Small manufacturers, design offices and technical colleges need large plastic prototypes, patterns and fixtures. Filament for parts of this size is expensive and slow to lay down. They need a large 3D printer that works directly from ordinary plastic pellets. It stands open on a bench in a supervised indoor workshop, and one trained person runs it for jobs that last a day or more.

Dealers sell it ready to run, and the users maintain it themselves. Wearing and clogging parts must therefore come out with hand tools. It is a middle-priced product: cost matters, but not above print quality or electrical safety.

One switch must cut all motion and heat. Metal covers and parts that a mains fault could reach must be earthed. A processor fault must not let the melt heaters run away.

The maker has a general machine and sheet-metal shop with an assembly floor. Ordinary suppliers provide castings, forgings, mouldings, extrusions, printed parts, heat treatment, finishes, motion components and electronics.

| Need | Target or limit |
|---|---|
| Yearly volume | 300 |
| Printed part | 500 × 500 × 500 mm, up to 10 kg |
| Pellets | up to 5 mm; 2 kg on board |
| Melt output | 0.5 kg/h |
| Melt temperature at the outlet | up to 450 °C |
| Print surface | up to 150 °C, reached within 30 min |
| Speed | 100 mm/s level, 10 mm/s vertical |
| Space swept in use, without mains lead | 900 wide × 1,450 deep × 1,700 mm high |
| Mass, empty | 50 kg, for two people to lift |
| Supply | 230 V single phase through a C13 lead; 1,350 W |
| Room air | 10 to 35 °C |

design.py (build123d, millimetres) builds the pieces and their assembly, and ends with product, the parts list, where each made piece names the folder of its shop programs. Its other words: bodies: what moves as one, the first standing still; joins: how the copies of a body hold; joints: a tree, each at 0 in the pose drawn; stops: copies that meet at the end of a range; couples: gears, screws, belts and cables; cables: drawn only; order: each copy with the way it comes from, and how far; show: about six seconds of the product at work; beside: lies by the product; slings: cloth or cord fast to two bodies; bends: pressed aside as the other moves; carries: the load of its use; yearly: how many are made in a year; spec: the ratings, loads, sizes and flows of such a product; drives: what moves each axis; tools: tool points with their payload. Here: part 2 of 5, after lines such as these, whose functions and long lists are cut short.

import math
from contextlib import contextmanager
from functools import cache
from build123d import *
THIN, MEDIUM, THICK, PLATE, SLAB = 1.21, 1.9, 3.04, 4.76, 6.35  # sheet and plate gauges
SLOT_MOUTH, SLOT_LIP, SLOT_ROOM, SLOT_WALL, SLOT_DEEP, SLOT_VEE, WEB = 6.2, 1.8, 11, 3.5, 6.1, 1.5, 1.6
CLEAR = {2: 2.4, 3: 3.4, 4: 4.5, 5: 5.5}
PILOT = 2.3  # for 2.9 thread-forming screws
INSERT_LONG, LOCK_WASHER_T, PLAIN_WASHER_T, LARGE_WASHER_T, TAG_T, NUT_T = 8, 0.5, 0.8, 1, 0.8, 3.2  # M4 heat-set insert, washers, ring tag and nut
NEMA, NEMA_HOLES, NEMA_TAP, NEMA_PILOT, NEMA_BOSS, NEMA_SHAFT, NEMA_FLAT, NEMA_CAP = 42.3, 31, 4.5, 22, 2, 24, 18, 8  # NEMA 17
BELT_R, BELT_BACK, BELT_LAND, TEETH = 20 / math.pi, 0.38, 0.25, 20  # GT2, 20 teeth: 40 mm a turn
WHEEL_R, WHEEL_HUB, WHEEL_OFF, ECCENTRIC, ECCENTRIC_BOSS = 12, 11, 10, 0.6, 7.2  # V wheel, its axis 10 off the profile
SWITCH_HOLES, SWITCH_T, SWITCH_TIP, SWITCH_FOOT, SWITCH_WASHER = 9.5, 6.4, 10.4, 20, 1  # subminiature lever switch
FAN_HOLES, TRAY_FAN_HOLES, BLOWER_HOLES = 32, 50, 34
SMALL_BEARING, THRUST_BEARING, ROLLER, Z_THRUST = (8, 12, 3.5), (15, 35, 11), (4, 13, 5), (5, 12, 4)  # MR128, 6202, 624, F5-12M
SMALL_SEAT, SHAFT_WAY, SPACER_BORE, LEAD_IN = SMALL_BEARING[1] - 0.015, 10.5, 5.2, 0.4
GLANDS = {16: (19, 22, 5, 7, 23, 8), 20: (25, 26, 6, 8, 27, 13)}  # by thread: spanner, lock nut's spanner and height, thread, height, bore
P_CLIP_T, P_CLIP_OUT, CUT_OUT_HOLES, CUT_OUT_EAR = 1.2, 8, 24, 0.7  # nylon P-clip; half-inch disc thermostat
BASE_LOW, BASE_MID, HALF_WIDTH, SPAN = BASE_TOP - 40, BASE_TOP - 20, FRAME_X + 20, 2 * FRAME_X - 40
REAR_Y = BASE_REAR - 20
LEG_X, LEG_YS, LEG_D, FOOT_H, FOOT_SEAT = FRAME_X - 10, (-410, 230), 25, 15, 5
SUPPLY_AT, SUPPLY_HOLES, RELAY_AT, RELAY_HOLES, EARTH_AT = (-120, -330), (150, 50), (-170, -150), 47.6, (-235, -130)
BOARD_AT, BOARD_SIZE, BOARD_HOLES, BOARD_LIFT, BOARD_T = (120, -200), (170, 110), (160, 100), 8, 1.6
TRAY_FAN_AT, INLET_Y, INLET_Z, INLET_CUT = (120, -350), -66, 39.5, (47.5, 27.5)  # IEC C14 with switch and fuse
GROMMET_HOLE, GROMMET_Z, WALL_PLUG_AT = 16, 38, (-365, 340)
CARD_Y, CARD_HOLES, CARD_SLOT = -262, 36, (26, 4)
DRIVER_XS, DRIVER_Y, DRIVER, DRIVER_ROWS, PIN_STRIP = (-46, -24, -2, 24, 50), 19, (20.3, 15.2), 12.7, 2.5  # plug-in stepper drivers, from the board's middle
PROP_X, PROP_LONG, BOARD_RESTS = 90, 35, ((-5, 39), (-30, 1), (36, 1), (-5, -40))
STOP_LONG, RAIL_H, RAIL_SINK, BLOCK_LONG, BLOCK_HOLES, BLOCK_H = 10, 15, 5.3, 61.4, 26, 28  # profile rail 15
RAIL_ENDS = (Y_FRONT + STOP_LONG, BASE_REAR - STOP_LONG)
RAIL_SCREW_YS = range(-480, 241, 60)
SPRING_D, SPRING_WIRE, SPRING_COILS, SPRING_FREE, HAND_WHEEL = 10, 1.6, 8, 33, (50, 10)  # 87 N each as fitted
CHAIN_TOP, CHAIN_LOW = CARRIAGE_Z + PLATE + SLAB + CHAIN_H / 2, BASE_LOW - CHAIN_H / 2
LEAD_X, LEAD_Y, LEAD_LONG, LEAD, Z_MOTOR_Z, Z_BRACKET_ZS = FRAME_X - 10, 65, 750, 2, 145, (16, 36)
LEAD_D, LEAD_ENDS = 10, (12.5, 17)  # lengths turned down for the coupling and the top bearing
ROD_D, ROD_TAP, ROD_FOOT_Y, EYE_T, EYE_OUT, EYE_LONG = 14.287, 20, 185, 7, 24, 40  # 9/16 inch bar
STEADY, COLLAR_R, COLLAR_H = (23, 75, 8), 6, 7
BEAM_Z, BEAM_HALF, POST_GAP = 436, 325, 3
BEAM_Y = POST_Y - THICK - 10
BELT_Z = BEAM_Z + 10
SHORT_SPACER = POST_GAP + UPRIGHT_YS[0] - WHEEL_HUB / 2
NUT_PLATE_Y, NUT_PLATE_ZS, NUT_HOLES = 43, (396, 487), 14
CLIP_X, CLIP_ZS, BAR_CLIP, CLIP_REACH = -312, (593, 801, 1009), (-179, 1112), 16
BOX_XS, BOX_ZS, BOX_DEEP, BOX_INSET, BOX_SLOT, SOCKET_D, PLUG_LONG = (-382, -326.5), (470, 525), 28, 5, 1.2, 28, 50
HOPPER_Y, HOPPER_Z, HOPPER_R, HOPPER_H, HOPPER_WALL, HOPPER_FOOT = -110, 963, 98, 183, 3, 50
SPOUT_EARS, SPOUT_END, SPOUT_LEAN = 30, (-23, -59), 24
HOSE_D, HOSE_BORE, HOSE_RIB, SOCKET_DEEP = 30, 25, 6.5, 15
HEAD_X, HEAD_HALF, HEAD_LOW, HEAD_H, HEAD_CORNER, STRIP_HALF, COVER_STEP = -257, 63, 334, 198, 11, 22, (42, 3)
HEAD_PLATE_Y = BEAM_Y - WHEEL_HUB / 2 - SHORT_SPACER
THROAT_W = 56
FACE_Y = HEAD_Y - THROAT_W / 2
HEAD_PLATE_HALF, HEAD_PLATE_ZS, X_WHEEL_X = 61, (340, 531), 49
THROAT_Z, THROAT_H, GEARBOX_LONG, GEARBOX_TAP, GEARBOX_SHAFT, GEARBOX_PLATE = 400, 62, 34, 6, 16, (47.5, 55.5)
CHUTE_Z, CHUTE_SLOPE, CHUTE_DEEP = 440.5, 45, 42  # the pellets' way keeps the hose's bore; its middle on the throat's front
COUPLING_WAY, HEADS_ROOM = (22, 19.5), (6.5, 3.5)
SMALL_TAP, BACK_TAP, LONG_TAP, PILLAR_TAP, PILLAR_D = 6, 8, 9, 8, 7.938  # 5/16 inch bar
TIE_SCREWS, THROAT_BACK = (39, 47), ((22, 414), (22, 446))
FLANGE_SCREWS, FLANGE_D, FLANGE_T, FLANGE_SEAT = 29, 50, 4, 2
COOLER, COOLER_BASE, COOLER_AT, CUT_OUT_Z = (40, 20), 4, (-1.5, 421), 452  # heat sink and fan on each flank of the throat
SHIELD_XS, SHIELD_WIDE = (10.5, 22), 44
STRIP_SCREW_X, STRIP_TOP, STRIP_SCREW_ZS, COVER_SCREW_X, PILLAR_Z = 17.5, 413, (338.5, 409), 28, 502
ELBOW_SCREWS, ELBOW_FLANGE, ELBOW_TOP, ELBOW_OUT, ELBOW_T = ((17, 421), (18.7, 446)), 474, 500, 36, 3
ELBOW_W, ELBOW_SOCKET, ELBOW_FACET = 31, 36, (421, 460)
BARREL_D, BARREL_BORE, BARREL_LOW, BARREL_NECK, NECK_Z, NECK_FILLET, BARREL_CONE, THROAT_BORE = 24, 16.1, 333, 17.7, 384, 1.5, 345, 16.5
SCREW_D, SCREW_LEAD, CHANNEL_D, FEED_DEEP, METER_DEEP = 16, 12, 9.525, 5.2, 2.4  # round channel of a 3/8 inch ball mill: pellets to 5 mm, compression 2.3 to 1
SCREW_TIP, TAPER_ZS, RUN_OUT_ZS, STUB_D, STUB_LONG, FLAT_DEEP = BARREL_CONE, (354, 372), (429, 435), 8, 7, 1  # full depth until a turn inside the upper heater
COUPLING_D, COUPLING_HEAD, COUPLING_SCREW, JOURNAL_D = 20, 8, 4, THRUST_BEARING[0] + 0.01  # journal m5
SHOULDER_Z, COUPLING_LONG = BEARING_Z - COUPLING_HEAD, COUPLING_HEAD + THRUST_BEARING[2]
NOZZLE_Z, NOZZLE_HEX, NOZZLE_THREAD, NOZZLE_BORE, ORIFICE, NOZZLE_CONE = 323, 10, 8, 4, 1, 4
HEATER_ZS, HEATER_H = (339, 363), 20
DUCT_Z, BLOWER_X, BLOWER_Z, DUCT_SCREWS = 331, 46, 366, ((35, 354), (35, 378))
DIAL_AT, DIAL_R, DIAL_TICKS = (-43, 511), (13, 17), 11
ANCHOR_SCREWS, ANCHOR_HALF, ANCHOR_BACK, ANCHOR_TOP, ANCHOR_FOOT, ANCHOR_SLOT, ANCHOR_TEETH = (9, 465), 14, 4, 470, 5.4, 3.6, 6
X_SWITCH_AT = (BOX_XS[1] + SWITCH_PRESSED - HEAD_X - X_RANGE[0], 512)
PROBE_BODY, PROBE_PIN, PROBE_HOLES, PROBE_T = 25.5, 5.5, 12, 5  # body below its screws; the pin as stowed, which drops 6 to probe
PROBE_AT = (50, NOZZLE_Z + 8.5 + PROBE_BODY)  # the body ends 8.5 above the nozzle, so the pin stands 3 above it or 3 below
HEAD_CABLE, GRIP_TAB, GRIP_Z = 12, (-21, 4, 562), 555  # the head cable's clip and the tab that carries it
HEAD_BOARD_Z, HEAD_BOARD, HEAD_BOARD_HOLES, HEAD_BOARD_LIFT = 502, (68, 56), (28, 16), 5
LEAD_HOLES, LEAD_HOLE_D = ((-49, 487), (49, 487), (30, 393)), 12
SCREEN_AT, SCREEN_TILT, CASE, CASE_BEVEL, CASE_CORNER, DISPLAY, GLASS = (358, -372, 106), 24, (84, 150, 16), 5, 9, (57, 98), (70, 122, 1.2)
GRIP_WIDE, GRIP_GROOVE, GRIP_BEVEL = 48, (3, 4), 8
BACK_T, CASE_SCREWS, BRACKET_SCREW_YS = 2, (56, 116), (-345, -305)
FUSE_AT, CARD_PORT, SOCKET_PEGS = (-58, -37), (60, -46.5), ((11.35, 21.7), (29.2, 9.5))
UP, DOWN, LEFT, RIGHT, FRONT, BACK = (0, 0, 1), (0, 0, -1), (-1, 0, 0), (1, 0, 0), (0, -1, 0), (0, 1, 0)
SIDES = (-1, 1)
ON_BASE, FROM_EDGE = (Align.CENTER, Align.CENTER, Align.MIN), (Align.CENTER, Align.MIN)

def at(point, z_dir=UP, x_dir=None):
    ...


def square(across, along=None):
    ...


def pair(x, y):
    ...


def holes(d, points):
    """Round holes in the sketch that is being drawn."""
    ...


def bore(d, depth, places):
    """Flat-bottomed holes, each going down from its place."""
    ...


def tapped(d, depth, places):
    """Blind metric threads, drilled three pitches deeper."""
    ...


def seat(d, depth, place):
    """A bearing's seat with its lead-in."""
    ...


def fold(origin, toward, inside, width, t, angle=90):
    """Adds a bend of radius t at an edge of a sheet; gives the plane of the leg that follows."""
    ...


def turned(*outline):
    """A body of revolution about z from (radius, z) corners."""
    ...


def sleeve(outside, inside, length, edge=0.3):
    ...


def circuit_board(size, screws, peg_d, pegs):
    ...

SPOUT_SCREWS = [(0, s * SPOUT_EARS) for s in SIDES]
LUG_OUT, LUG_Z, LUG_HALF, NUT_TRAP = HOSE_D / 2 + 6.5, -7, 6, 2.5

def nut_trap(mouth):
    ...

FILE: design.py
def hose_socket(mouth, outside):
    """Adds a slit socket for the hose with two lugs along mouth's x, which an M3 screw draws shut."""
    add(mouth * Solid.make_cylinder(outside / 2, SOCKET_DEEP + 2, Plane.XY.offset(-SOCKET_DEEP - 2)))
    add(mouth * Solid.make_box(LUG_OUT - 8, 2 * LUG_HALF, 14, Plane((13, -LUG_HALF, -14))))
    bore(HOSE_D + 0.1, SOCKET_DEEP, [mouth])
    add(mouth * Solid.make_box(20, 1.6, SOCKET_DEEP, Plane((10, -0.8, 1 - SOCKET_DEEP))), mode=Mode.SUBTRACT)
    bore(CLEAR[3], 2 * LUG_HALF, [mouth * at((LUG_OUT, LUG_HALF, LUG_Z), BACK)])
    add(nut_trap(mouth) * hexagon(5.8, NUT_TRAP, 3), mode=Mode.SUBTRACT)


SPOUT_WAY = Vector(-math.sin(math.radians(SPOUT_LEAN)), 0, -math.cos(math.radians(SPOUT_LEAN)))
SPOUT_MOUTH = Plane((SPOUT_END[0], 0, SPOUT_END[1]), Vector(SPOUT_WAY.Z, 0, -SPOUT_WAY.X), SPOUT_WAY)


def make_spout():
    neck = SPOUT_MOUTH.origin - SPOUT_WAY * (SOCKET_DEEP + 2)
    lean = Vector(-0.25, 0, -1).normalized()
    sections = lambda sizes: [Wire.make_circle(d / 2, Plane(c, BACK, way)) for (c, way), d in zip((((0, 0, 0), DOWN), ((-7, 0, -23), lean), (neck, SPOUT_WAY)), sizes)]
    with BuildPart() as spout:
        add(Solid.make_loft(sections((50, 43, 38))))
        with BuildSketch():
            SlotCenterToCenter(2 * SPOUT_EARS, 9, rotation=90)
        extrude(amount=-3)
        hose_socket(SPOUT_MOUTH.location, 38)
        add(Solid.make_loft(sections((41, 33, HOSE_BORE))), mode=Mode.SUBTRACT)
        bore(HOSE_BORE, SOCKET_DEEP + 2, [SPOUT_MOUTH.location])
        bore(3.2, 3, [Pos(screw) for screw in SPOUT_SCREWS])
    return spout.part


# ================================================================ head
X_WHEELS = [(s * X_WHEEL_X, BEAM_Z + k * (20 + WHEEL_OFF)) for k in (1, -1) for s in SIDES]
GRIP_SCREW = (-HEAD_CABLE / 2 - P_CLIP_OUT, GRIP_Z)
BACK_SCREWS, ELBOW_HOLES = ([p for screw in rows for p in pair(*screw)] for rows in (THROAT_BACK, ELBOW_SCREWS))


def make_head_plate():  # x from the screw's axis, y the machine's z
    low, high = HEAD_PLATE_ZS
    with BuildPart() as plate:
        with BuildSketch() as face:
            with Locations((0, low)):
                Rectangle(2 * HEAD_PLATE_HALF, high - low, align=FROM_EDGE)
            chamfer(face.vertices(), HEAD_CORNER - 1)
            with Locations((GRIP_TAB[0], GRIP_TAB[2])):
                RectangleRounded(GRIP_TAB[1] - GRIP_TAB[0], GRIP_TAB[2] - high + 4, 3, align=(Align.MIN, Align.MAX))
            holes(CLEAR[4], [GRIP_SCREW])
            holes(CLEAR[5], X_WHEELS[:2])
            holes(ECCENTRIC_BOSS, [(x + ECCENTRIC, z) for x, z in X_WHEELS[2:]])
            holes(CLEAR[4], BACK_SCREWS)
            holes(CLEAR[3], pair(COVER_SCREW_X, PILLAR_Z) + [p for screw in DUCT_SCREWS for p in pair(*screw)])
            holes(3, pair(*ANCHOR_SCREWS) + [(x, HEAD_BOARD_Z + z) for x, z in square(*HEAD_BOARD_HOLES)] + [(PROBE_AT[0] + s * PROBE_HOLES / 2, PROBE_AT[1]) for s in SIDES])
            holes(2, [(X_SWITCH_AT[0], X_SWITCH_AT[1] + s * SWITCH_HOLES / 2) for s in SIDES])
            holes(LEAD_HOLE_D, LEAD_HOLES)
        extrude(amount=THICK)
    return plate.part


ANCHOR_HIGH, ANCHOR_ROOF, ANCHOR_BEND = ANCHOR_TOP - BELT_Z - BELT_R, BEAM_Z + 20.6 - BELT_Z - BELT_R, 3


def belt_end(play):
    """Side view of the X belt's right end: round a foot of the anchor and up a slot, teeth inward."""
    x, z, thick = ANCHOR_SLOT + ANCHOR_BEND, BELT_BACK + ANCHOR_BEND, BELT_BACK + BELT_LAND + play
    with BuildSketch(Plane.XZ) as side:
        with Locations((ANCHOR_SLOT, BELT_BACK)):
            Rectangle(ANCHOR_BEND, ANCHOR_BEND, align=(Align.MIN, Align.MIN))
            Rectangle(thick, ANCHOR_HIGH - BELT_BACK, align=(Align.MAX, Align.MIN))
        with Locations((x, z)):
            Circle(ANCHOR_BEND, mode=Mode.SUBTRACT)
        with Locations(*[(ANCHOR_SLOT - thick, ANCHOR_HIGH - 2 * k - 1.5) for k in range(ANCHOR_TEETH)]):
            Rectangle(0.75, 1 + play, align=(Align.MAX, Align.CENTER))
    return side.sketch


def make_belt_anchor():
    """Two feet reach into the beam's top groove; the belt's ends turn up round them into toothed slots. Origin on the belt's pitch line."""
    with BuildPart() as anchor:
        with Locations((0, ANCHOR_BACK, ANCHOR_HIGH)):
            Box(2 * ANCHOR_HALF, ANCHOR_BACK + BEAM_Y - HEAD_PLATE_Y, ANCHOR_HIGH - ANCHOR_ROOF, align=(Align.CENTER, Align.MAX, Align.MAX))
        with Locations(*[(s * (ANCHOR_HALF + ANCHOR_SLOT) / 2, 0, BELT_BACK) for s in SIDES]):
            Box(ANCHOR_HALF - ANCHOR_SLOT, ANCHOR_FOOT, ANCHOR_ROOF, align=ON_BASE)
        for slot in (belt_end(0.15), mirror(belt_end(0.15), Plane.YZ, mode=Mode.PRIVATE)):
            extrude(Pos(0, ANCHOR_BACK) * slot, amount=ANCHOR_BACK + 3.2, dir=FRONT, mode=Mode.SUBTRACT)
        bore(CLEAR[3], 18, [at((x, ANCHOR_BACK, z - BELT_Z - BELT_R), BACK) for x, z in pair(*ANCHOR_SCREWS)])
    return anchor.part


CHUTE_WAY = Vector(FRONT).rotate(Axis.X, -CHUTE_SLOPE)
CHUTE = at((0, -THROAT_W / 2, CHUTE_Z - THROAT_Z), tuple(CHUTE_WAY))
COOLER_SCREWS = [(COOLER_AT[0] + y, COOLER_AT[1] + z) for y, z in square(FAN_HOLES)]
THROAT_M3 = ([((x, -THROAT_W / 2, z - THROAT_Z), FRONT) for x, z in ELBOW_HOLES + pair(STRIP_SCREW_X, STRIP_SCREW_ZS[1])]
             + [((s * THROAT_W / 2, y, z - THROAT_Z), (s, 0, 0)) for s in SIDES for y, z in COOLER_SCREWS + pair(CUT_OUT_HOLES / 2, CUT_OUT_Z)])
THROAT_M4 = [((x, THROAT_W / 2, z - THROAT_Z), BACK) for x, z in BACK_SCREWS]


def make_throat():
    """The cooled block between barrel and thrust bearing. The barrel comes off downward and the screw lifts out upward while it stays on the head."""
    (_, outside, deep), top = THRUST_BEARING, Pos(0, 0, THROAT_H)
    with BuildPart() as throat:
        with BuildSketch():
            RectangleRounded(THROAT_W, THROAT_W, 2)
        extrude(amount=THROAT_H)
        bore(THROAT_BORE, THROAT_H, [top])
        bore(*COUPLING_WAY, [top])
        seat(outside, deep, top)
        seat(FLANGE_D, FLANGE_SEAT, at((0, 0, 0), DOWN))
        bore(HOSE_BORE, CHUTE_DEEP + HOSE_BORE, [CHUTE * Pos(0, 0, HOSE_BORE)])
        bore(*HEADS_ROOM, [top * Pos(p) for p in square(NEMA_HOLES)])
        tapped(4, LONG_TAP, [top * Pos(p) for p in square(*TIE_SCREWS)] + [at((x, y, FLANGE_SEAT), DOWN) for x, y in square(FLANGE_SCREWS)])
        tapped(4, BACK_TAP, [at(*screw) for screw in THROAT_M4])
        tapped(3, SMALL_TAP, [at(*screw) for screw in THROAT_M3])
    return throat.part


def make_gearbox_plate():  # takes the screw's thrust from the bearing's outer ring, and lifts out between the covers' pillars
    with BuildPart() as plate:
        with BuildSketch():
            RectangleRounded(*GEARBOX_PLATE, 2)
            Circle(NEMA_PILOT / 2 + 0.15, mode=Mode.SUBTRACT)
            holes(CLEAR[4], square(*TIE_SCREWS))
            holes(CLEAR[3], square(NEMA_HOLES))
            with GridLocations(1, GEARBOX_PLATE[1], 1, 2):  # room for the tips of the belt anchor's screws, either way round
                RectangleRounded(2 * ANCHOR_HALF, 4, 1, mode=Mode.SUBTRACT)
        extrude(amount=PLATE)
    return plate.part


FLANGE_TOP, FLANGE_R = THROAT_Z + FLANGE_SEAT, FLANGE_D / 2 - 0.03
BARREL_OUTLINE = [(BARREL_D / 2 - 1, BARREL_LOW), (BARREL_D / 2, BARREL_LOW + 1), (BARREL_D / 2, NECK_Z), (BARREL_NECK / 2, NECK_Z),
                  (BARREL_NECK / 2, FLANGE_TOP - FLANGE_T), (FLANGE_R, FLANGE_TOP - FLANGE_T), (FLANGE_R, FLANGE_TOP - LEAD_IN), (FLANGE_R - LEAD_IN, FLANGE_TOP)]


def make_barrel():  # the long, thin neck holds the heat back, and the flange above it is cooled by the throat
    cone = (BARREL_BORE - NOZZLE_THREAD) / 2 / math.tan(math.radians(70))
    inside = [(BARREL_BORE / 2, FLANGE_TOP), (BARREL_BORE / 2, BARREL_CONE), (NOZZLE_THREAD / 2, BARREL_CONE - cone), (NOZZLE_THREAD / 2, BARREL_LOW)]
    with BuildPart() as barrel:
        with BuildSketch(Plane.XZ) as half:
            Polygon(*[(r, z - FLANGE_TOP) for r, z in BARREL_OUTLINE + inside], align=None)
            fillet(half.vertices().filter_by(lambda v: abs(v.X - BARREL_NECK / 2) < 0.01), NECK_FILLET)
        revolve(axis=Axis.Z)
        bore(CLEAR[4], FLANGE_T, [Pos(x, y) for x, y in square(FLANGE_SCREWS)])
    return barrel.part


def make_heat_shield():
    """Bright sheet between the heaters and a nylon duct, swept by the throat fan's air. Its top lies under the barrel's flange at z = 0."""
    inner, bend = SHIELD_XS[0], SHIELD_XS[1] - 2 * THIN
    with BuildPart() as shield:
        with BuildSketch():
            with Locations((inner, 0)):
                Rectangle(bend - inner, SHIELD_WIDE, align=(Align.MIN, Align.CENTER))
            holes(CLEAR[4], square(FLANGE_SCREWS)[2:])
        extrude(amount=-THIN)
        with BuildSketch(fold((bend, 0, 0), RIGHT, DOWN, SHIELD_WIDE, THIN)) as wing:
            Rectangle(SHIELD_WIDE, FLANGE_TOP - FLANGE_T - 2 * THIN - HEAD_LOW, align=FROM_EDGE)
            fillet(wing.vertices().group_by(Axis.Y)[-1], 3)
        extrude(amount=THIN)
    return shield.part


SCREW_OUTLINE = [(3, SCREW_TIP), (SCREW_D / 2, SCREW_TIP + 3), (SCREW_D / 2, SHOULDER_Z),
                 (STUB_D / 2 - 0.01, SHOULDER_Z), (STUB_D / 2 - 0.01, SHOULDER_Z + STUB_LONG - 0.5), (STUB_D / 2 - 0.5, SHOULDER_Z + STUB_LONG)]
CHANNEL_ZS = (SCREW_TIP - SCREW_LEAD // 2, RUN_OUT_ZS[1])


def channel_at(z):
    """The centre of the channel's round section at a height; a right-hand helix that rises out of the screw under its collar."""
    share = lambda ends: min(max((z - ends[0]) / (ends[1] - ends[0]), 0), 1)
    deep = METER_DEEP + (FEED_DEEP - METER_DEEP) * share(TAPER_ZS) - (FEED_DEEP + 1) * share(RUN_OUT_ZS) ** 2
    return Vector((SCREW_D + CHANNEL_D) / 2 - deep, 0, z - SHOULDER_Z).rotate(Axis.Z, 360 * (z - CHANNEL_ZS[0]) / SCREW_LEAD)


def make_extruder_screw():
    """Metering, compression and feed zones from the tip up. Origin at the shoulder that bears on the coupling."""
    helix = Edge.make_spline([channel_at(half / 2) for half in range(2 * CHANNEL_ZS[0], 2 * CHANNEL_ZS[1] + 1)])
    with BuildPart() as screw:
        add(turned(*[(r, z - SHOULDER_Z) for r, z in [(0, SCREW_TIP), *SCREW_OUTLINE, (0, SHOULDER_Z + STUB_LONG)]]))
        with BuildSketch(Plane(helix @ 0, z_dir=helix % 0)):
            Circle(CHANNEL_D / 2)
        sweep(path=helix, is_frenet=True, mode=Mode.SUBTRACT)
        with Locations((STUB_D / 2 - FLAT_DEEP, 0, 0)):
            Box(STUB_D, STUB_D, STUB_LONG, align=(Align.MIN, Align.CENTER, Align.MIN), mode=Mode.SUBTRACT)
    return screw.part


def d_bore():
    """Fits the 8 mm shafts of screw and gearbox, and their flats."""
    with BuildSketch() as way:
        Circle(STUB_D / 2 + 0.015)
        with Locations((STUB_D / 2 - FLAT_DEEP + 0.02, 0)):
            Rectangle(STUB_D, STUB_D, align=(Align.MIN, Align.CENTER), mode=Mode.SUBTRACT)
    return way.sketch


def make_coupling():  # also the thrust bearing's journal; the gearbox's shaft is free to slide in it
    r, journal = COUPLING_D / 2, JOURNAL_D / 2
    with BuildPart() as coupling:
        add(turned((0, 0), (r - 0.5, 0), (r, 0.5), (r, COUPLING_HEAD), (journal, COUPLING_HEAD), (journal, COUPLING_LONG - 0.5), (journal - 0.5, COUPLING_LONG), (0, COUPLING_LONG)))
        extrude(d_bore(), amount=COUPLING_LONG, mode=Mode.SUBTRACT)
        bore(4, r, [at((r, 0, COUPLING_SCREW), RIGHT)])
    return coupling.part


NOZZLE_LONG, NOZZLE_SHANK, NOZZLE_D, NOZZLE_TIP, NOZZLE_RELIEF, NOZZLE_FLOOR = BARREL_LOW - NOZZLE_Z, 10, 11, 2.4, 2.5, 3


def make_nozzle():  # origin at its seat on the barrel
    tip, corner, r = -NOZZLE_LONG, NOZZLE_D / 2, NOZZLE_THREAD / 2
    with BuildPart() as nozzle:
        add(turned((ORIFICE / 2, tip), (NOZZLE_TIP / 2, tip), (corner - 0.8, tip + NOZZLE_CONE), (corner, tip + NOZZLE_CONE), (corner, 0), (r - 0.9, 0), (r - 0.9, NOZZLE_RELIEF), (r, NOZZLE_RELIEF), (r, NOZZLE_SHANK - 0.9), (r - 0.9, NOZZLE_SHANK),
                   (NOZZLE_BORE / 2, NOZZLE_SHANK), (NOZZLE_BORE / 2, tip + NOZZLE_FLOOR), (ORIFICE / 2, tip + NOZZLE_FLOOR - 0.55)))
        with BuildSketch(Plane.XY.offset(tip)):
            RegularPolygon(NOZZLE_HEX / 2, 6, major_radius=False)
        extrude(amount=NOZZLE_LONG + NOZZLE_SHANK, mode=Mode.INTERSECT)
    return nozzle.part


ELBOW_MOUTH = Plane((0, -ELBOW_OUT, ELBOW_TOP - CHUTE_Z), RIGHT, UP)


def make_elbow():
    """Origin at the mouth of the throat's chute, to which the hose's full bore falls at the chute's slope."""
    neck, front, knee = ELBOW_MOUTH.origin.Z - SOCKET_DEEP - 2, -ELBOW_OUT - ELBOW_W / 2, CHUTE_WAY * ELBOW_OUT / -CHUTE_WAY.Y
    low, high, foot, chin = (z - CHUTE_Z for z in (STRIP_TOP + 0.3, ELBOW_FLANGE, *ELBOW_FACET))
    with BuildPart() as elbow:
        with BuildSketch(Plane.XY.offset(foot)):
            SlotCenterToCenter(2 * ELBOW_OUT, ELBOW_W, rotation=90)
        extrude(amount=neck - foot)
        with BuildSketch(Plane.YZ):
            Polygon((-ELBOW_T, foot), (-ELBOW_T, high - 8), (-ELBOW_OUT / 2 - 2, neck), (front - 1, neck), (front - 1, chin), align=None)
        extrude(amount=ELBOW_W, both=True, mode=Mode.INTERSECT)
        add(Pos(0, -ELBOW_OUT) * turned((0, chin + 3), (ELBOW_W / 2 - 0.5, chin + 3), (ELBOW_SOCKET / 2, neck), (0, neck)))
        bore(6.4, 10, [at((x, -ELBOW_T - 10, z - CHUTE_Z), FRONT) for x, z in pair(*ELBOW_SCREWS[0])])  # room for the lower screws' heads
        with BuildSketch(Plane.XZ):
            with Locations((0, low)):
                RectangleRounded(2 * STRIP_HALF - 0.6, high - low, 1.5, align=FROM_EDGE)
        extrude(amount=ELBOW_T)
        hose_socket(ELBOW_MOUTH.location, ELBOW_SOCKET)
        with BuildLine() as way:
            Polyline(CHUTE_WAY * -HOSE_BORE, knee, ELBOW_MOUTH.origin)
        with BuildSketch(ELBOW_MOUTH):
            Circle(HOSE_BORE / 2)
        sweep(path=way.wire(), transition=Transition.RIGHT, mode=Mode.SUBTRACT)
        bore(CLEAR[3], ELBOW_T, [at((x, -ELBOW_T, z - CHUTE_Z), FRONT) for x, z in ELBOW_HOLES])
    return elbow.part


DIAL_MARKS = [(-45 + 270 * k / (DIAL_TICKS - 1)) for k in range(DIAL_TICKS)]


def side_cover(side):
    """Half of the head's shroud. x from the screw's axis, y the machine's z, the front face at z = 0."""
    edge, shoulder, top = HEAD_HALF - 2 * THIN, HEAD_LOW + HEAD_H - HEAD_CORNER, HEAD_LOW + HEAD_H
    step, hem = COVER_STEP[0], HEAD_LOW + COVER_STEP[1]
    high, deep = shoulder - hem, THROAT_W - THIN - 0.3
    with BuildPart() as cover:
        with BuildSketch():
            Polygon(*[(side * x, y) for x, y in ((STRIP_HALF, HEAD_LOW), (step, HEAD_LOW), (step + COVER_STEP[1], hem), (edge, hem), (edge, shoulder + 2), (HEAD_HALF - HEAD_CORNER, top), (STRIP_HALF, top))][::side], align=None)
            holes(CLEAR[3], [(side * COVER_SCREW_X, z) for z in (STRIP_SCREW_ZS[0], PILLAR_Z)])
            if side < 0:
                holes(7.3, [DIAL_AT])
        extrude(amount=-THIN)
        wall = fold((side * edge, hem + high / 2, 0), (side, 0, 0), DOWN, high, THIN)
        with BuildSketch(wall):
            Rectangle(high, deep, align=FROM_EDGE)
            with Locations((-side * 22, deep / 2)):
                with GridLocations(6, 1, 22, 1):
                    SlotOverall(40, 3, rotation=90, mode=Mode.SUBTRACT)
        extrude(amount=THIN)
        leg = Plane(wall.from_local_coords((side * high / 2, deep / 2)), Vector(BACK).cross(wall.z_dir), wall.z_dir)
        reach = 0
        for run in ((HEAD_CORNER - 2 * THIN) * math.sqrt(2), HEAD_HALF - HEAD_CORNER - STRIP_HALF):
            leg, reach = fold(leg.from_local_coords((0, reach)), leg.y_dir, leg.z_dir, deep, THIN, 45), run
            with BuildSketch(leg):
                Rectangle(deep, run, align=FROM_EDGE)
            extrude(amount=THIN)
        if side < 0:
            with BuildSketch():  # the dial's ticks
                with Locations(*[Pos(*DIAL_AT) * Rot(0, 0, a) * Pos(sum(DIAL_R) / 2, 0) for a in DIAL_MARKS]):
                    Rectangle(DIAL_R[1] - DIAL_R[0], 0.4)
            extrude(amount=-0.3, mode=Mode.SUBTRACT)
    return cover.part


def make_left_cover():
    return side_cover(-1)


def make_right_cover():
    return side_cover(1)


def make_centre_cover():
    with BuildPart() as cover:
        with BuildSketch():
            with Locations((0, HEAD_LOW)):
                RectangleRounded(2 * STRIP_HALF - 0.6, STRIP_TOP - HEAD_LOW, 1, align=FROM_EDGE)
            holes(CLEAR[3], [p for z in STRIP_SCREW_ZS for p in pair(STRIP_SCREW_X, z)])
        extrude(amount=-THIN)
    return cover.part


def make_cover_bar():  # ties the three covers together
    with BuildPart() as bar:
        with BuildSketch():
            RectangleRounded(2 * COVER_SCREW_X + 9, 9, 2)
            holes(3, pair(STRIP_SCREW_X, 0) + pair(COVER_SCREW_X, 0))
        extrude(amount=-THICK)
    return bar.part

def make_cover_pillar():
    with BuildPart() as pillar:
        Cylinder(PILLAR_D / 2, THROAT_W, align=ON_BASE)
        tapped(3, PILLAR_TAP, [at((0, 0, 0), DOWN), Pos(0, 0, THROAT_W)])
    return pillar.part


def make_right_duct():
    """Carries a blower and aims its air past the barrel at the nozzle's tip. Origin on the screw's axis."""
    x, top, back = BLOWER_X, BLOWER_Z - 20 - DUCT_Z, THROAT_W / 2
    with BuildPart() as duct:
        with BuildSketch(Plane.XZ):
            Polygon((26, 0), (33, 0), (x + 12, 10), (x + 12, top), (x - 6, top), (x - 6, 10.5), (26, 5), align=None)
        extrude(amount=16, both=True)
        with Locations((x, -20, top)):
            Box(6, 20 + back, 40, align=(Align.MAX, Align.MIN, Align.MIN))
        with Locations((x, back, top)):
            Box(16, 8, 40, align=(Align.MAX, Align.MAX, Align.MIN))
        with BuildSketch(Plane.XZ):
            Polygon((20, -3.5), (x + 10, 11), (x + 10, top), (x, top), (x, 11.3), (20, 0.8), align=None)
        extrude(amount=14.5, both=True, mode=Mode.SUBTRACT)
        bore(PILOT, 8, [at((u, back, z - DUCT_Z), BACK) for u, z in DUCT_SCREWS])
        bore(5, 1.5, [at((PROBE_AT[0] - PROBE_HOLES / 2, back, PROBE_AT[1] - DUCT_Z), BACK)])  # clears the tip of the probe's screw
        bore(PILOT, 6, [at((x, y, BLOWER_Z - DUCT_Z + BLOWER_HOLES / 2), RIGHT) for y in (-BLOWER_HOLES / 2, BLOWER_HOLES / 2)])
    return duct.part


def make_left_duct():
    with BuildPart() as duct:
        add(mirror(make_right_duct(), Plane.YZ, mode=Mode.PRIVATE))
    return duct.part


def make_head_board():
    return circuit_board(HEAD_BOARD, HEAD_BOARD_HOLES, 3, [p for peg in SOCKET_PEGS for p in pair(*peg)])


# ================================================================ screen
def case_plan(inset):
    with BuildSketch() as plan:
        Rectangle(CASE[0] - 2 * inset, CASE[1] - 2 * inset)
        chamfer(plan.vertices(), CASE_CORNER - inset)
    return plan.sketch


def make_screen_shell():
    """Origin at the middle of the glass, z toward the user."""
    wide, long, deep = CASE
    with BuildPart() as shell:
        extrude(Pos(0, 0, -deep) * case_plan(0), amount=deep - CASE_BEVEL)
        loft([Pos(0, 0, -CASE_BEVEL) * case_plan(0), case_plan(CASE_BEVEL)], ruled=True)
        with Locations(*square(GRIP_WIDE + GRIP_GROOVE[0], long)):  # a bevelled grip between two grooves at each end
            Box(GRIP_GROOVE[0], 2 * GRIP_GROOVE[1], 2 * deep, mode=Mode.SUBTRACT)
        with BuildSketch(Plane.YZ):
            with Locations(*pair(long / 2, 0)):
                RegularPolygon(GRIP_BEVEL, 4)
        extrude(amount=GRIP_WIDE / 2 + GRIP_GROOVE[0], both=True, mode=Mode.SUBTRACT)
        with BuildSketch():
            RectangleRounded(GLASS[0] + 0.6, GLASS[1] + 0.6, 2.3)
        extrude(amount=-GLASS[2], mode=Mode.SUBTRACT)
        with BuildSketch():
            Rectangle(GLASS[0] - 5, GLASS[1] - 16)
        extrude(amount=-deep, mode=Mode.SUBTRACT)
        with BuildSketch(Plane.XY.offset(-CASE_BEVEL)):
            RectangleRounded(wide - 6, GLASS[1] + 4, 6)
            with Locations(*square(CASE_SCREWS[0], CASE_SCREWS[1] + 6)):
                SlotOverall(14, 8, rotation=90, mode=Mode.SUBTRACT)
        extrude(amount=-deep, mode=Mode.SUBTRACT)
        bore(PILOT, 9, [at((x, y, -deep), DOWN) for x, y in square(*CASE_SCREWS)])
    return shell.part


SCREEN_CABLE = (0, 30)


def make_screen_back():
    with BuildPart() as back:
        with BuildSketch():
            add(case_plan(2))
            holes(3.2, square(*CASE_SCREWS))
            holes(LEAD_HOLE_D + 1, [SCREEN_CABLE])
        extrude(amount=-BACK_T)
    return back.part


SCREEN = Pos(*SCREEN_AT) * Rot(SCREEN_TILT, 0, 0)
SHELF = SCREEN * Pos(0, 0, -CASE[2] - BACK_T)


def make_screen_bracket():
    """The shelf under the screen, and a flange down the side of the base."""
    edge, low, high = HALF_WIDTH + THIN + 2 * MEDIUM - SCREEN_AT[0], -CASE[1] / 2 - 5, CASE_SCREWS[1] / 2 + 6
    with BuildPart() as bracket:
        with BuildSketch() as shelf:
            with Locations((edge, low)):
                Rectangle(CASE_SCREWS[0] / 2 + 6 - edge, high - low, align=(Align.MIN, Align.MIN))
            fillet(shelf.vertices().group_by(Axis.X)[-1], 3)
            holes(CLEAR[3], square(*CASE_SCREWS))
            holes(LEAD_HOLE_D, [SCREEN_CABLE])
        extrude(amount=-MEDIUM)
        flange = fold((edge, (low + high) / 2, 0), LEFT, DOWN, high - low, MEDIUM)
        with BuildSketch(flange) as face:
            Polygon(*[(s * (high - low) / 2, y) for s, y in ((-1, 0), (1, 0), (1, 62), (-1, 62))], align=None)
            chamfer(face.vertices().group_by(Axis.Y)[-1].sort_by(Axis.X)[-1], 48)
            spots = [flange.to_local_coords((SHELF.inverse() * Pos(0, y, BASE_MID - 10)).position) for y in BRACKET_SCREW_YS]
            holes(CLEAR[4], [(p.X, p.Y) for p in spots])
        extrude(amount=MEDIUM)
    return bracket.part


# ================================================================ standard parts
def headed(outline, d, length, key, key_from, key_deep):
    with BuildPart() as screw:
        add(turned((0, -length), (0.39 * d, -length), (d / 2, 0.12 * d - length), *outline))
        with BuildSketch(Plane.XY.offset(key_from)):
            RegularPolygon(key / 2, 6, major_radius=False)
        extrude(amount=-key_deep, mode=Mode.SUBTRACT)
    return screw.part


def make_cap_screw(d, length):  # ISO 4762
    r, key = {2: (1.9, 1.5), 3: (2.75, 2.5), 4: (3.5, 3), 5: (4.25, 4)}[d]
    return headed([(d / 2, 0), (r, 0), (r, 0.9 * d), (r - 0.1 * d, d), (0, d)], d, length, key, d, 0.55 * d)


def make_button_screw(d, length):  # ISO 7380
    r, high, key = 0.95 * d, 0.55 * d, {3: 2, 4: 2.5, 5: 3}[d]
    return headed([(d / 2, 0), (r, 0), (r, 0.15 * high), (0.85 * r, 0.55 * high), (0.45 * r, high), (0, high)], d, length, key, high, 0.35 * d)


def make_countersunk_screw(d, length):  # ISO 10642
    return headed([(d / 2, -0.62 * d), (1.12 * d, 0), (0, 0)], d, length, 2.5, 0, 1.8)


def make_hexagon_screw(d, length):  # ISO 4017
    flats, high = {4: (7, 2.8), 5: (8, 3.5)}[d]
    with BuildPart() as screw:
        with BuildSketch():
            RegularPolygon(flats / 2, 6, major_radius=False)
        extrude(amount=high)
        add(turned((0, -length), (0.39 * d, -length), (d / 2, 0.12 * d - length), (d / 2, 0), (0, 0)))
    return screw.part


def make_set_screw(d, length):  # ISO 4026
    return headed([(d / 2, 0), (0, 0)], d, length, d / 2, 0, 0.4 * d)


def make_tapping_screw(length):
    with BuildPart() as screw:
        add(turned((0, -length), (0.3, -length), (1.45, 2.3 - length), (1.45, 0), (2.75, 0), (2.75, 1.4), (1.8, 2.4), (0, 2.4)))
        with Locations((0, 0, 2.4)):
            Box(2.8, 0.7, 2.6, mode=Mode.SUBTRACT)
            Box(0.7, 2.8, 2.6, mode=Mode.SUBTRACT)
    return screw.part


def hexagon(flats, high, hole):
    with BuildPart() as nut:
        with BuildSketch():
            RegularPolygon(flats / 2, 6, major_radius=False)
            Circle(hole / 2, mode=Mode.SUBTRACT)
        extrude(amount=high)
    return nut.part


def make_nut(d):  # ISO 4032
    return hexagon(*{3: (5.5, 2.4), 4: (7, 3.2), 5: (8, 4.7)}[d], d)


def make_lock_nut(d):  # ISO 10511
    flats, metal, high = {4: (7, 3.2, 5), 5: (8, 4.7, 6.2)}[d]
    with BuildPart() as nut:
        add(hexagon(flats, metal, d))
        add(turned((d / 2, metal), (0.47 * flats, metal), (0.4 * flats, high), (d / 2, high)))
    return nut.part


def ring(outside, inside, high):
    return turned((inside / 2, 0), (outside / 2, 0), (outside / 2, high), (inside / 2, high))


def make_insert():
    return turned((2, 0), (2.5, 0), (2.5, -INSERT_LONG), (2, -INSERT_LONG))


def make_tray_prop():
    """Hexagon pillar; its stud stands on z = 0."""
    with BuildPart() as prop:
        with BuildSketch():
            RegularPolygon(3.5, 6, major_radius=False)
        extrude(amount=-PROP_LONG)
        Cylinder(2, 6, align=ON_BASE)
        bore(4, 8, [at((0, 0, -PROP_LONG), DOWN)])
    return prop.part


def make_slot_nut(d):
    """Origin on the profile's face, the groove along x."""
    with BuildPart() as nut:
        with BuildSketch(Plane.YZ):
            half = [(2.95, -0.5), (2.95, -SLOT_LIP), (5, -SLOT_LIP), (5, -3.7), (3.7, -5)]
            Polygon(*[(-y, z) for y, z in half], *half[::-1], align=None)
        extrude(amount=4.5, both=True)
        Hole(d / 2)
    return nut.part


def make_bearing_ring(size, outer):
    inside, outside, wide = size
    split = inside + (outside - inside) * 0.32
    return sleeve(outside, split + 0.2, wide, 0.2) if outer else ring(split, inside, wide)


def make_thrust_washer(turning):
    """Halves of a small thrust ball bearing; the balls and their cage go with the fixed one."""
    inside, outside, high = Z_THRUST
    return turned((inside / 2, high - 1.2), (outside / 2, high - 1.2), (outside / 2, high), (inside / 2, high)) if turning else ring(outside, inside + 0.2, high - 1.2)


def motor_block(top, high):
    with BuildPart() as block:
        with Locations((0, 0, top)):
            Box(NEMA, NEMA, high, align=(Align.CENTER, Align.CENTER, Align.MAX))
        chamfer(block.edges().filter_by(Axis.Z), 4.5)
    return block.part


def make_motor_caps(length):
    """Flange on z = 0, shaft toward +z, the leads' socket at -y."""
    with BuildPart() as caps:
        add([motor_block(0, NEMA_CAP), motor_block(NEMA_CAP - length, NEMA_CAP)])
        Cylinder(NEMA_PILOT / 2, NEMA_BOSS, align=ON_BASE)
        with Locations((0, -NEMA / 2 - 2.5, NEMA_CAP / 2 - length)):
            Box(16, 5, 6)
        bore(5.2, NEMA_CAP + 1, [Pos(0, 0, NEMA_BOSS)])
        bore(3, NEMA_TAP, [Pos(x, y) for x, y in square(NEMA_HOLES)])
        bore(5.5, 1.2, [at((x, y, -length), DOWN) for x, y in square(NEMA_HOLES)])
    return caps.part


def make_motor_stator(length):
    return motor_block(-NEMA_CAP, length - 2 * NEMA_CAP)


def flatted_shaft(d, length, flat, flat_from):
    with BuildPart() as shaft:
        add(turned((0, 1.2 - NEMA_CAP), (d / 2, 1.2 - NEMA_CAP), (d / 2, length - 0.3), (d / 2 - 0.3, length), (0, length)))
        with Locations((d / 2 - flat, 0, flat_from)):
            Box(d, d, length, align=(Align.MIN, Align.CENTER, Align.MIN), mode=Mode.SUBTRACT)
    return shaft.part


def make_gearbox_case():
    with BuildPart() as case:
        add(motor_block(0, GEARBOX_LONG + NEMA_CAP))
        Cylinder(NEMA_PILOT / 2, NEMA_BOSS, align=ON_BASE)
        add(Pos(0, 0, -GEARBOX_LONG) * motor_block(NEMA_CAP - 38, NEMA_CAP))
        bore(STUB_D + 0.2, NEMA_CAP + 1, [Pos(0, 0, NEMA_BOSS)])
        bore(3, GEARBOX_TAP, [Pos(x, y) for x, y in square(NEMA_HOLES)])
    return case.part


def toothed(high):
    with BuildSketch() as section:
        Circle(BELT_R - BELT_LAND)
        with PolarLocations(BELT_R - BELT_LAND, TEETH):
            Rectangle(1.5, 1.1, mode=Mode.SUBTRACT)
    return extrude(section.sketch, amount=high / 2, both=True, mode=Mode.PRIVATE)


def pulley_hub(belt):
    return -belt / 2 - 5


def make_pulley(hole, belt, boss=0):
    """Origin at the middle of the teeth, the hub toward -z with one set screw along x."""
    half = belt / 2 + 0.5
    with BuildPart() as pulley:
        add(toothed(2 * half))
        for z, d, high in ((-half - 8, 16, 8), (half, 16, 1), (half, 9.2, 1 + boss)):
            with Locations((0, 0, z)):
                Cylinder(d / 2, high, align=ON_BASE)
        Hole(hole / 2)
        bore(3, 8, [at((8, 0, pulley_hub(belt)), RIGHT)])
    return pulley.part


def make_idler(belt):
    half = belt / 2 + 0.4
    with BuildPart() as idler:
        add(toothed(2 * half))
        add([Pos(0, 0, z) * ring(18, 8.1, 0.9) for z in (half, -half - 0.9)])
        Hole(4.05)
    return idler.part


def hub(outside, wide):
    with BuildPart() as rings:
        Cylinder(outside / 2, wide)
        Hole(2.5)
    return rings.part


def make_belt(centres, wide):
    with BuildPart() as belt:
        with BuildSketch():
            with Locations((centres / 2, 0)):
                SlotCenterToCenter(centres, 2 * (BELT_R + BELT_BACK))
                SlotCenterToCenter(centres, 2 * (BELT_R - BELT_LAND), mode=Mode.SUBTRACT)
        extrude(amount=wide / 2, both=True)
    return belt.part


def make_belt_end():
    with BuildPart() as end:
        extrude(belt_end(0), amount=3, both=True)
    return end.part


def make_wheel():
    return turned((4.55, -5.1), (9.48, -5.1), (WHEEL_R, -2.58), (WHEEL_R, 2.58), (9.48, 5.1), (4.55, 5.1))


def make_eccentric():
    with BuildPart() as spacer:
        with BuildSketch(Plane.XY):
            with Locations((ECCENTRIC, 0)):
                RegularPolygon(5, 6, major_radius=False)
        extrude(amount=SHORT_SPACER - 1)
        Cylinder(4.2, SHORT_SPACER, align=ON_BASE)
        with Locations((ECCENTRIC, 0, -2.5)):
            Cylinder(ECCENTRIC_BOSS / 2 - 0.1, 2.5, align=ON_BASE)
        Hole(2.55)
    return spacer.part


def rail_section(play):
    w, waist = 7.5 + play, 5.5 + play
    half = [(w, -play), (w, 6.8), (waist, 8.7), (waist, 10.2), (w, 12), (w, 14.3 + play), (w - 0.7, RAIL_H + play)]
    with BuildSketch(Plane.XZ) as section:
        Polygon(*half, *[(-x, z) for x, z in half[::-1]], align=None)
    return section.sketch


def make_rail():
    with BuildPart() as rail:
        extrude(Pos(0, RAIL_ENDS[0]) * rail_section(0), amount=RAIL_ENDS[1] - RAIL_ENDS[0], dir=BACK)
        with Locations(*[(0, y, RAIL_H) for y in RAIL_SCREW_YS]):
            CounterBoreHole(CLEAR[4] / 2, 3.75, RAIL_SINK)
    return rail.part


def make_rail_block():
    with BuildPart() as block:
        with Locations((0, 0, 4.3)):
            Box(34, 39.4, BLOCK_H - 4.3, align=ON_BASE)
            Box(33, BLOCK_LONG, BLOCK_H - 5.5, align=ON_BASE)
        extrude(rail_section(0.05), amount=BLOCK_LONG, both=True, mode=Mode.SUBTRACT)
        bore(4, 5, [Pos(x, y, BLOCK_H) for x, y in square(BLOCK_HOLES)])
    return block.part


def make_shaft(length, flat=0):
    with BuildPart() as shaft:
        add(turned((0, 0), (3.5, 0), (4, 0.5), (4, length - 0.5), (3.5, length), (0, length)))
        if flat:
            with Locations((4 - flat, 0, 0)):
                Box(flat, 8, length, align=(Align.MIN, Align.CENTER, Align.MIN), mode=Mode.SUBTRACT)
    return shaft.part


Z_COUPLING_Z, Z_COUPLING_SCREWS = Z_MOTOR_Z + NEMA_BOSS + Z_THRUST[2] + COLLAR_H, (6, 19)


def make_z_coupling():
    with BuildPart() as coupling:
        add(turned((2.5, 0), (8, 0), (8, 25), (4, 25), (4, 13), (2.5, 13)))
        bore(4, 8, [at((8, 0, z), RIGHT) for z in Z_COUPLING_SCREWS])
    return coupling.part


def make_lead_screw():
    r, end, low, high = LEAD_D / 2, SMALL_BEARING[0] / 2, LEAD_ENDS[0], LEAD_LONG - LEAD_ENDS[1]
    return turned((0, 0), (end - 0.5, 0), (end, 0.5), (end, low), (r, low), (r, high), (end, high), (end, LEAD_LONG - 0.5), (end - 0.5, LEAD_LONG), (0, LEAD_LONG))


def make_lead_nut():
    with BuildPart() as nut:
        add(turned((5.05, 1.5), (6.5, 1.5), (6.5, 0), (13, 0), (13, -3.5), (6.5, -3.5), (6.5, -13.5), (5.05, -13.5)))
        with Locations(*square(NUT_HOLES)):
            Hole(1.75)
    return nut.part


def make_eye_bolt():
    with BuildPart() as bolt:
        Cylinder(2.5, EYE_LONG, align=ON_BASE)
        Cylinder(6, EYE_T, rotation=(0, 90, 0))
        Cylinder(2.55, EYE_T, rotation=(0, 90, 0), mode=Mode.SUBTRACT)
    return bolt.part


def make_thumb_screw():
    with BuildPart() as knob:
        add(turned((0, -20), (2, -20), (2, 0), (10, 0), (10, 10.5), (8.5, 12), (0, 12)))
        with PolarLocations(10.6, 18):
            Cylinder(1, 12, align=ON_BASE, mode=Mode.SUBTRACT)
    return knob.part


def make_hand_wheel():
    d, high = HAND_WHEEL
    with BuildPart() as wheel:
        add(turned((2, 0), (6, 0), (8, 2), (d / 2, 2), (d / 2, high), (d / 2 - 4, high), (d / 2 - 5, 5), (7, 5), (6, high), (2, high)))
        with PolarLocations(d / 2 + 2, 12):
            Cylinder(4, high, align=ON_BASE, mode=Mode.SUBTRACT)
    return wheel.part


def make_switch():
    with BuildPart() as switch:
        with Locations((0, 2.2, 0)):
            Box(19.8, 10.2, SWITCH_T, align=ON_BASE)
        with Locations(*[(x, -4.9, SWITCH_T / 2) for x in (-8, 0.8, 8)]):
            Box(0.5, 4, 3.2)
        with Locations((-8.4, 7.7, 0)):
            Box(3, 1, SWITCH_T, align=ON_BASE)
        add(make_switch_lever(), mode=Mode.SUBTRACT)
        bore(2.35, SWITCH_T, [Pos(s * SWITCH_HOLES / 2, 0, SWITCH_T) for s in SIDES])
    return switch.part


def make_switch_lever():
    with BuildPart() as lever:
        with BuildSketch(Plane.XY.offset(1.4)):
            Polygon((-9.4, 7.6), (-6.5, 7.6), (7, SWITCH_TIP - 0.3), (7, SWITCH_TIP), (-6.5, 7.9), (-9.4, 7.9), align=None)
        extrude(amount=3.6)
    return lever.part


def make_fan(side, deep, pitch, hole):
    with BuildPart() as fan:
        with BuildSketch():
            RectangleRounded(side, side, 3)
            Circle(side / 2 - 1.3, mode=Mode.SUBTRACT)
            Circle(side / 4)
            holes(hole, square(pitch))
        extrude(amount=deep)
        with PolarLocations(0, 3):
            Box(side / 2 - 1, 2.5, 1.5, align=(Align.MIN, Align.CENTER, Align.MIN))
        with Locations((0, 0, deep / 2 + 1)):
            with PolarLocations(side * 0.34, 7):
                Box(side * 0.22, deep * 0.8, 0.8, rotation=(40, 0, 0))
    return fan.part


def make_heat_sink():
    """Base on z = 0, fins along y; the fan's screws pass in the two wide gaps."""
    side, high = COOLER
    with BuildPart() as sink:
        Box(side, side, COOLER_BASE, align=ON_BASE)
        with GridLocations(4.2, 1, 7, 1):
            Box(1.2, side, high, align=ON_BASE)
        with GridLocations(side - 1.2, 1, 2, 1):
            Box(1.2, side, high, align=ON_BASE)
        bore(CLEAR[3], COOLER_BASE, [Pos(x, y, COOLER_BASE) for x, y in square(FAN_HOLES)])
    return sink.part


def make_stepper_driver():
    """Stands on its two pin strips; the heat sink's fins lie along x."""
    with BuildPart() as driver:
        with GridLocations(1, DRIVER_ROWS, 1, 2):
            Box(DRIVER[0], PIN_STRIP, PIN_STRIP, align=ON_BASE)
        with Locations((0, 0, PIN_STRIP)):
            Box(*DRIVER, BOARD_T, align=ON_BASE)
            Box(9, 9, 5, align=ON_BASE)
            with GridLocations(1, 2.7, 1, 4):
                Box(9, 0.9, 14.6, align=ON_BASE)
    return driver.part


def make_blower():
    """Back on z = 0, the outlet toward -y."""
    with BuildPart() as blower:
        with BuildSketch():
            RectangleRounded(40, 40, 2.5)
            holes(3.2, [(s * BLOWER_HOLES / 2, BLOWER_HOLES / 2) for s in SIDES])
        extrude(amount=10)
        add(Pos(0, 0, 1) * ring(28, 16, 9), mode=Mode.SUBTRACT)
        with Locations((0, -15, 5)):
            Box(27, 10, 8, mode=Mode.SUBTRACT)
    return blower.part


def make_band_heater():
    """Insulated band with a slit, which its own screw draws shut."""
    with BuildPart() as band:
        add(ring(34, BARREL_D, HEATER_H))
        with Locations((0, -19, HEATER_H / 2)):
            Box(10, 8, 12)
        with Locations((0, -17, 0)):
            Box(1.5, 14, HEATER_H, align=ON_BASE, mode=Mode.SUBTRACT)
        bore(3, 10, [at((5, -20, HEATER_H / 2), RIGHT)])
        bore(CLEAR[3], 5, [at((5, -20, HEATER_H / 2), RIGHT)])
    return band.part


def make_cut_out():
    """Sensing face on z = 0, screws and tabs along x."""
    with BuildPart() as cut_out:
        with BuildSketch():
            Circle(10)
            SlotOverall(CUT_OUT_HOLES + 8, 8)
            holes(CLEAR[3], pair(CUT_OUT_HOLES / 2, 0))
        extrude(amount=CUT_OUT_EAR)
        Cylinder(7.5, 11, align=ON_BASE)
        with Locations(*[(s * 6, 0, 11) for s in SIDES]):
            Box(0.8, 6.3, 9, align=ON_BASE)
    return cut_out.part


def make_probe():
    with BuildPart() as probe:
        Box(20, 9, PROBE_T, align=ON_BASE)
        with Locations((0, -PROBE_BODY, 0)):
            Box(12, 21, 12, align=(Align.CENTER, Align.MIN, Align.MIN))
        with Locations((0, -PROBE_BODY - PROBE_PIN / 2, 6)):
            Cylinder(1.5, PROBE_PIN, rotation=(90, 0, 0))
        bore(CLEAR[3], PROBE_T, [Pos(s * PROBE_HOLES / 2, 0, PROBE_T) for s in SIDES])
    return probe.part


def make_potentiometer():
    return turned((0, -8.5), (8.2, -8.5), (8.2, 0), (3.5, 0), (3.5, 6), (3.05, 6), (3.05, -4), (0, -4))


def make_dial_shaft():
    return turned((0, -3.9), (3, -3.9), (3, 14.5), (2.5, 15), (0, 15))


def make_knob():
    with BuildPart() as knob:
        add(turned((0, 15), (3, 15), (3, 6.3), (7.5, 6.3), (6, 18), (5, 19), (0, 19)))
        with Locations((0, 3, 19)):
            Box(0.8, 5, 1, mode=Mode.SUBTRACT)
    return knob.part


def make_cable_clip():
    """Saddle along x, its screw at the origin."""
    with BuildPart() as clip:
        with BuildSketch(Plane.XZ):
            with Locations((CLIP_REACH, 0)):
                RectangleRounded(22, 32, 8)
                RectangleRounded(18, 28, 6, mode=Mode.SUBTRACT)
            with Locations((-4, 0)):
                Rectangle(10, 2, align=(Align.MIN, Align.MIN))
            with Locations((CLIP_REACH + 10, 0)):
                Rectangle(6, 2, align=(Align.MIN, Align.MIN))
        extrude(amount=6, both=True)
        split(bisect_by=Plane.XY)
        bore(CLEAR[3], 2, [Pos(0, 0, 2)])
    return clip.part


def make_p_clip(d):
    """The cable runs along y over the origin; the screw stands at +x."""
    r = d / 2
    with BuildPart() as clip:
        with BuildSketch(Plane.XZ):
            Rectangle(r + P_CLIP_OUT + 5, 2 * P_CLIP_T, align=(Align.MIN, Align.MIN))
            with Locations((0, r + P_CLIP_T)):
                Circle(r + P_CLIP_T)
                Circle(r, mode=Mode.SUBTRACT)
        extrude(amount=5, both=True)
        bore(4.4, 2 * P_CLIP_T, [Pos(r + P_CLIP_OUT, 0, 2 * P_CLIP_T)])
    return clip.part


def make_gland(d):
    """Body, seal and dome nut; the panel's outer face lies on z = 0."""
    flats, _, _, thread, high, way = GLANDS[d]
    with BuildPart() as gland:
        add(turned((way / 2, -thread), (d / 2, -thread), (d / 2, 0), (0.48 * flats, 0), (0.48 * flats, 0.75 * high), (way / 2 + 1, high), (way / 2, high)))
        add([Pos(0, 0, low * high) * hexagon(flats, tall * high, way) for low, tall in ((0.04, 0.2), (0.28, 0.36))])
    return gland.part


def make_card_socket():
    """Its face lies on z = 0 behind the wall."""
    with BuildPart() as case:
        Box(CARD_HOLES + 8, 10, 30, align=(Align.CENTER, Align.CENTER, Align.MAX))
        Box(24.5, 2.5, 52, mode=Mode.SUBTRACT)
        bore(3, 6, [Pos(p) for p in pair(CARD_HOLES / 2, 0)])
    return case.part


def make_cable_socket():
    return turned((0, 12), (11, 12), (11, 2), (17, 2), (17, 0), (SOCKET_D / 2, 0), (SOCKET_D / 2, -11), (13, -11), (13, -34), (8, -PLUG_LONG), (0, -PLUG_LONG))


def make_supply():
    with BuildPart() as supply:
        Box(215, 115, 30, align=ON_BASE)
        with Locations((107.5, 0, 10)):
            Box(32, 112, 20, align=ON_BASE, mode=Mode.SUBTRACT)
        with Locations((99, 0, 10)):
            with GridLocations(1, 9.5, 1, 9):
                Box(12, 8, 9, align=ON_BASE)
        with Locations((-20, 0, 29)):
            with GridLocations(8, 1, 14, 1):
                Box(3, 70, 1, align=ON_BASE, mode=Mode.SUBTRACT)
        bore(4, 6, [at((x, y, 0), DOWN) for x, y in square(*SUPPLY_HOLES)])
    return supply.part


def make_relay():
    with BuildPart() as relay:
        Box(60, 45, 23, align=ON_BASE)
        with Locations(*[(s * 26, 0, 3) for s in SIDES]):
            Box(18, 13, 20, align=ON_BASE, mode=Mode.SUBTRACT)
        bore(CLEAR[4], 3, [Pos(s * RELAY_HOLES / 2, 0, 3) for s in SIDES])
        with Locations(*[(x, y, 23) for x, y in square(44, 28)]):
            Cylinder(3.5, 2, align=ON_BASE)
    return relay.part


def make_inlet():
    """Snaps into the tray's wall; z points out of it, the switch lies at +x."""
    long, high = INLET_CUT
    with BuildPart() as inlet:
        Box(long + 4, high + 3.5, 3, align=ON_BASE)
        with BuildSketch():
            RectangleRounded(long - 0.4, high - 0.4, 1.5)
        extrude(amount=-24)
        with BuildSketch(Plane.XZ):
            for s in SIDES:
                Polygon(*[(s * x, z) for x, z in ((long / 2 - 1, -THIN - 0.05), (long / 2 + 0.5, -THIN - 0.05), (long / 2 - 1, -9))][::-s], align=None)
        extrude(amount=4, both=True)
        with Locations((-13, 0, 3)):
            Box(16.2, 23.2, 34, mode=Mode.SUBTRACT)
        with Locations((14, 0, 3)):
            Box(11, 18, 5, rotation=(9, 0, 0))
    return inlet.part


def make_mains_plug():
    with BuildPart() as plug:
        with Locations((0, 0, -14)):
            Box(16.25, 23.25, 18, align=ON_BASE)
        for z, wide, high in ((4, 34, 26), (30, 30, 24), (46, 14, 14)):
            with BuildSketch(Plane.XY.offset(z)):
                RectangleRounded(wide, high, 5)
        loft(ruled=True)
        for k in range(3):  # grip ribs
            with BuildSketch(Plane.XY.offset(27 + 5 * k)):
                RectangleRounded(33 - 3.5 * k, 26 - 2 * k, 5)
            extrude(amount=2)
        for k in range(5):
            with Locations((0, 0, 46 + 5 * k)):
                Cylinder(4.5, 5, align=ON_BASE)
                Cylinder(7.5 - 0.4 * k, 3, align=ON_BASE)
    return plug.part


def make_wall_plug():  # BS 1363, lying on its back
    with BuildPart() as plug:
        with BuildSketch() as plan:
            Trapezoid(50, 48, 80)
            fillet(plan.vertices(), 8)
        extrude(amount=21)
        with Locations(*[(s * 11.1, -10, 21) for s in SIDES]):
            Box(6.35, 4, 17.7, align=ON_BASE)
        with Locations((0, 12.2, 21)):
            Box(4, 8, 22.7, align=ON_BASE)
    return plug.part


def make_grommet():
    r = GROMMET_HOLE / 2
    return turned((r - 2.2, -2), (r, -2), (r + 1.2, -0.5), (r + 1.2, 0), (r, 0), (r, THIN), (r + 2.5, THIN), (r + 2.5, THIN + 2), (r - 2.2, THIN + 2))


def make_cable_bush():
    r = LEAD_HOLE_D / 2
    return turned((r - 1, 1), (r + 0.8, 1), (r + 0.8, 0), (r, 0), (r, -THICK), (r - 0.4, -3.8), (r - 1, -3.8))


def make_ring_terminal():
    with BuildPart() as terminal:
        add(ring(8.5, 4.3, 0.8))
        with Locations((7, 0, 0)):
            Box(8, 4, 0.8, align=ON_BASE)
        with Locations((14, 0, 2.4)):
            Cylinder(2.4, 10, rotation=(0, 90, 0))
    return terminal.part


def make_foot():
    return turned((2.7, 0), (15, 0), (12.5, -FOOT_H), (5.5, -FOOT_H), (5.5, -FOOT_SEAT), (2.7, -FOOT_SEAT))


def make_display_glass():
    with BuildPart() as glass:
        with BuildSketch():
            RectangleRounded(*GLASS[:2], 2)
            Rectangle(*DISPLAY, mode=Mode.SUBTRACT)
        extrude(amount=-GLASS[2] + 0.1)
    return glass.part


def make_display_panel():
    with BuildPart() as panel:
        Box(*DISPLAY, GLASS[2], align=(Align.CENTER, Align.CENTER, Align.MAX))
        with Locations((0, 0, 0.1 - GLASS[2])):
            Box(GLASS[0] - 6, GLASS[1] - 17, 7, align=(Align.CENTER, Align.CENTER, Align.MAX))
    return panel.part


HOSE_TOP = Vector(0, HOPPER_Y, HOPPER_Z) + SPOUT_MOUTH.origin
HOSE_LOW = Vector(HEAD_X, FACE_Y, CHUTE_Z) + ELBOW_MOUTH.origin


def make_hose():
    path = Edge.make_spline([HOSE_TOP, Vector(-75, -185, 793), Vector(-153, -230, 683), Vector(-213, -188, 596), HOSE_LOW], [SPOUT_WAY, Vector(DOWN)])
    count = round(path.length / HOSE_RIB)
    along = [((k + u) / count, d) for k in range(count) for u, d in ((0, HOSE_D), (0.3, HOSE_D - 2), (0.7, HOSE_D - 2))] + [(1, HOSE_D)]
    stations = [(HOSE_TOP - SPOUT_WAY * SOCKET_DEEP, SPOUT_WAY, HOSE_D), *[(path @ u, path % u, d) for u, d in along], (HOSE_LOW - Vector(0, 0, SOCKET_DEEP), Vector(DOWN), HOSE_D)]
    circle = lambda centre, way, d: Wire.make_circle(d / 2, Plane(centre, way.cross(Vector(BACK)), way))
    skins = [[circle(*s) for s in stations], [circle(c, way, HOSE_BORE) for c, way, _ in [stations[0], *stations[1:-2:6], *stations[-2:]]]]
    walls = [Face.make_surface_from_curves(a, b) for rings in skins for a, b in zip(rings, rings[1:])]
    return Solid(Shell([face for wall in walls for face in wall.faces()] + [Face(skins[0][k], [skins[1][k]]) for k in (0, -1)])).fix()


CHAIN_R = (CHAIN_TOP - CHAIN_LOW) / 2
CHAIN_END, CHAIN_PIN = REAR_Y - 10 + 20, 5
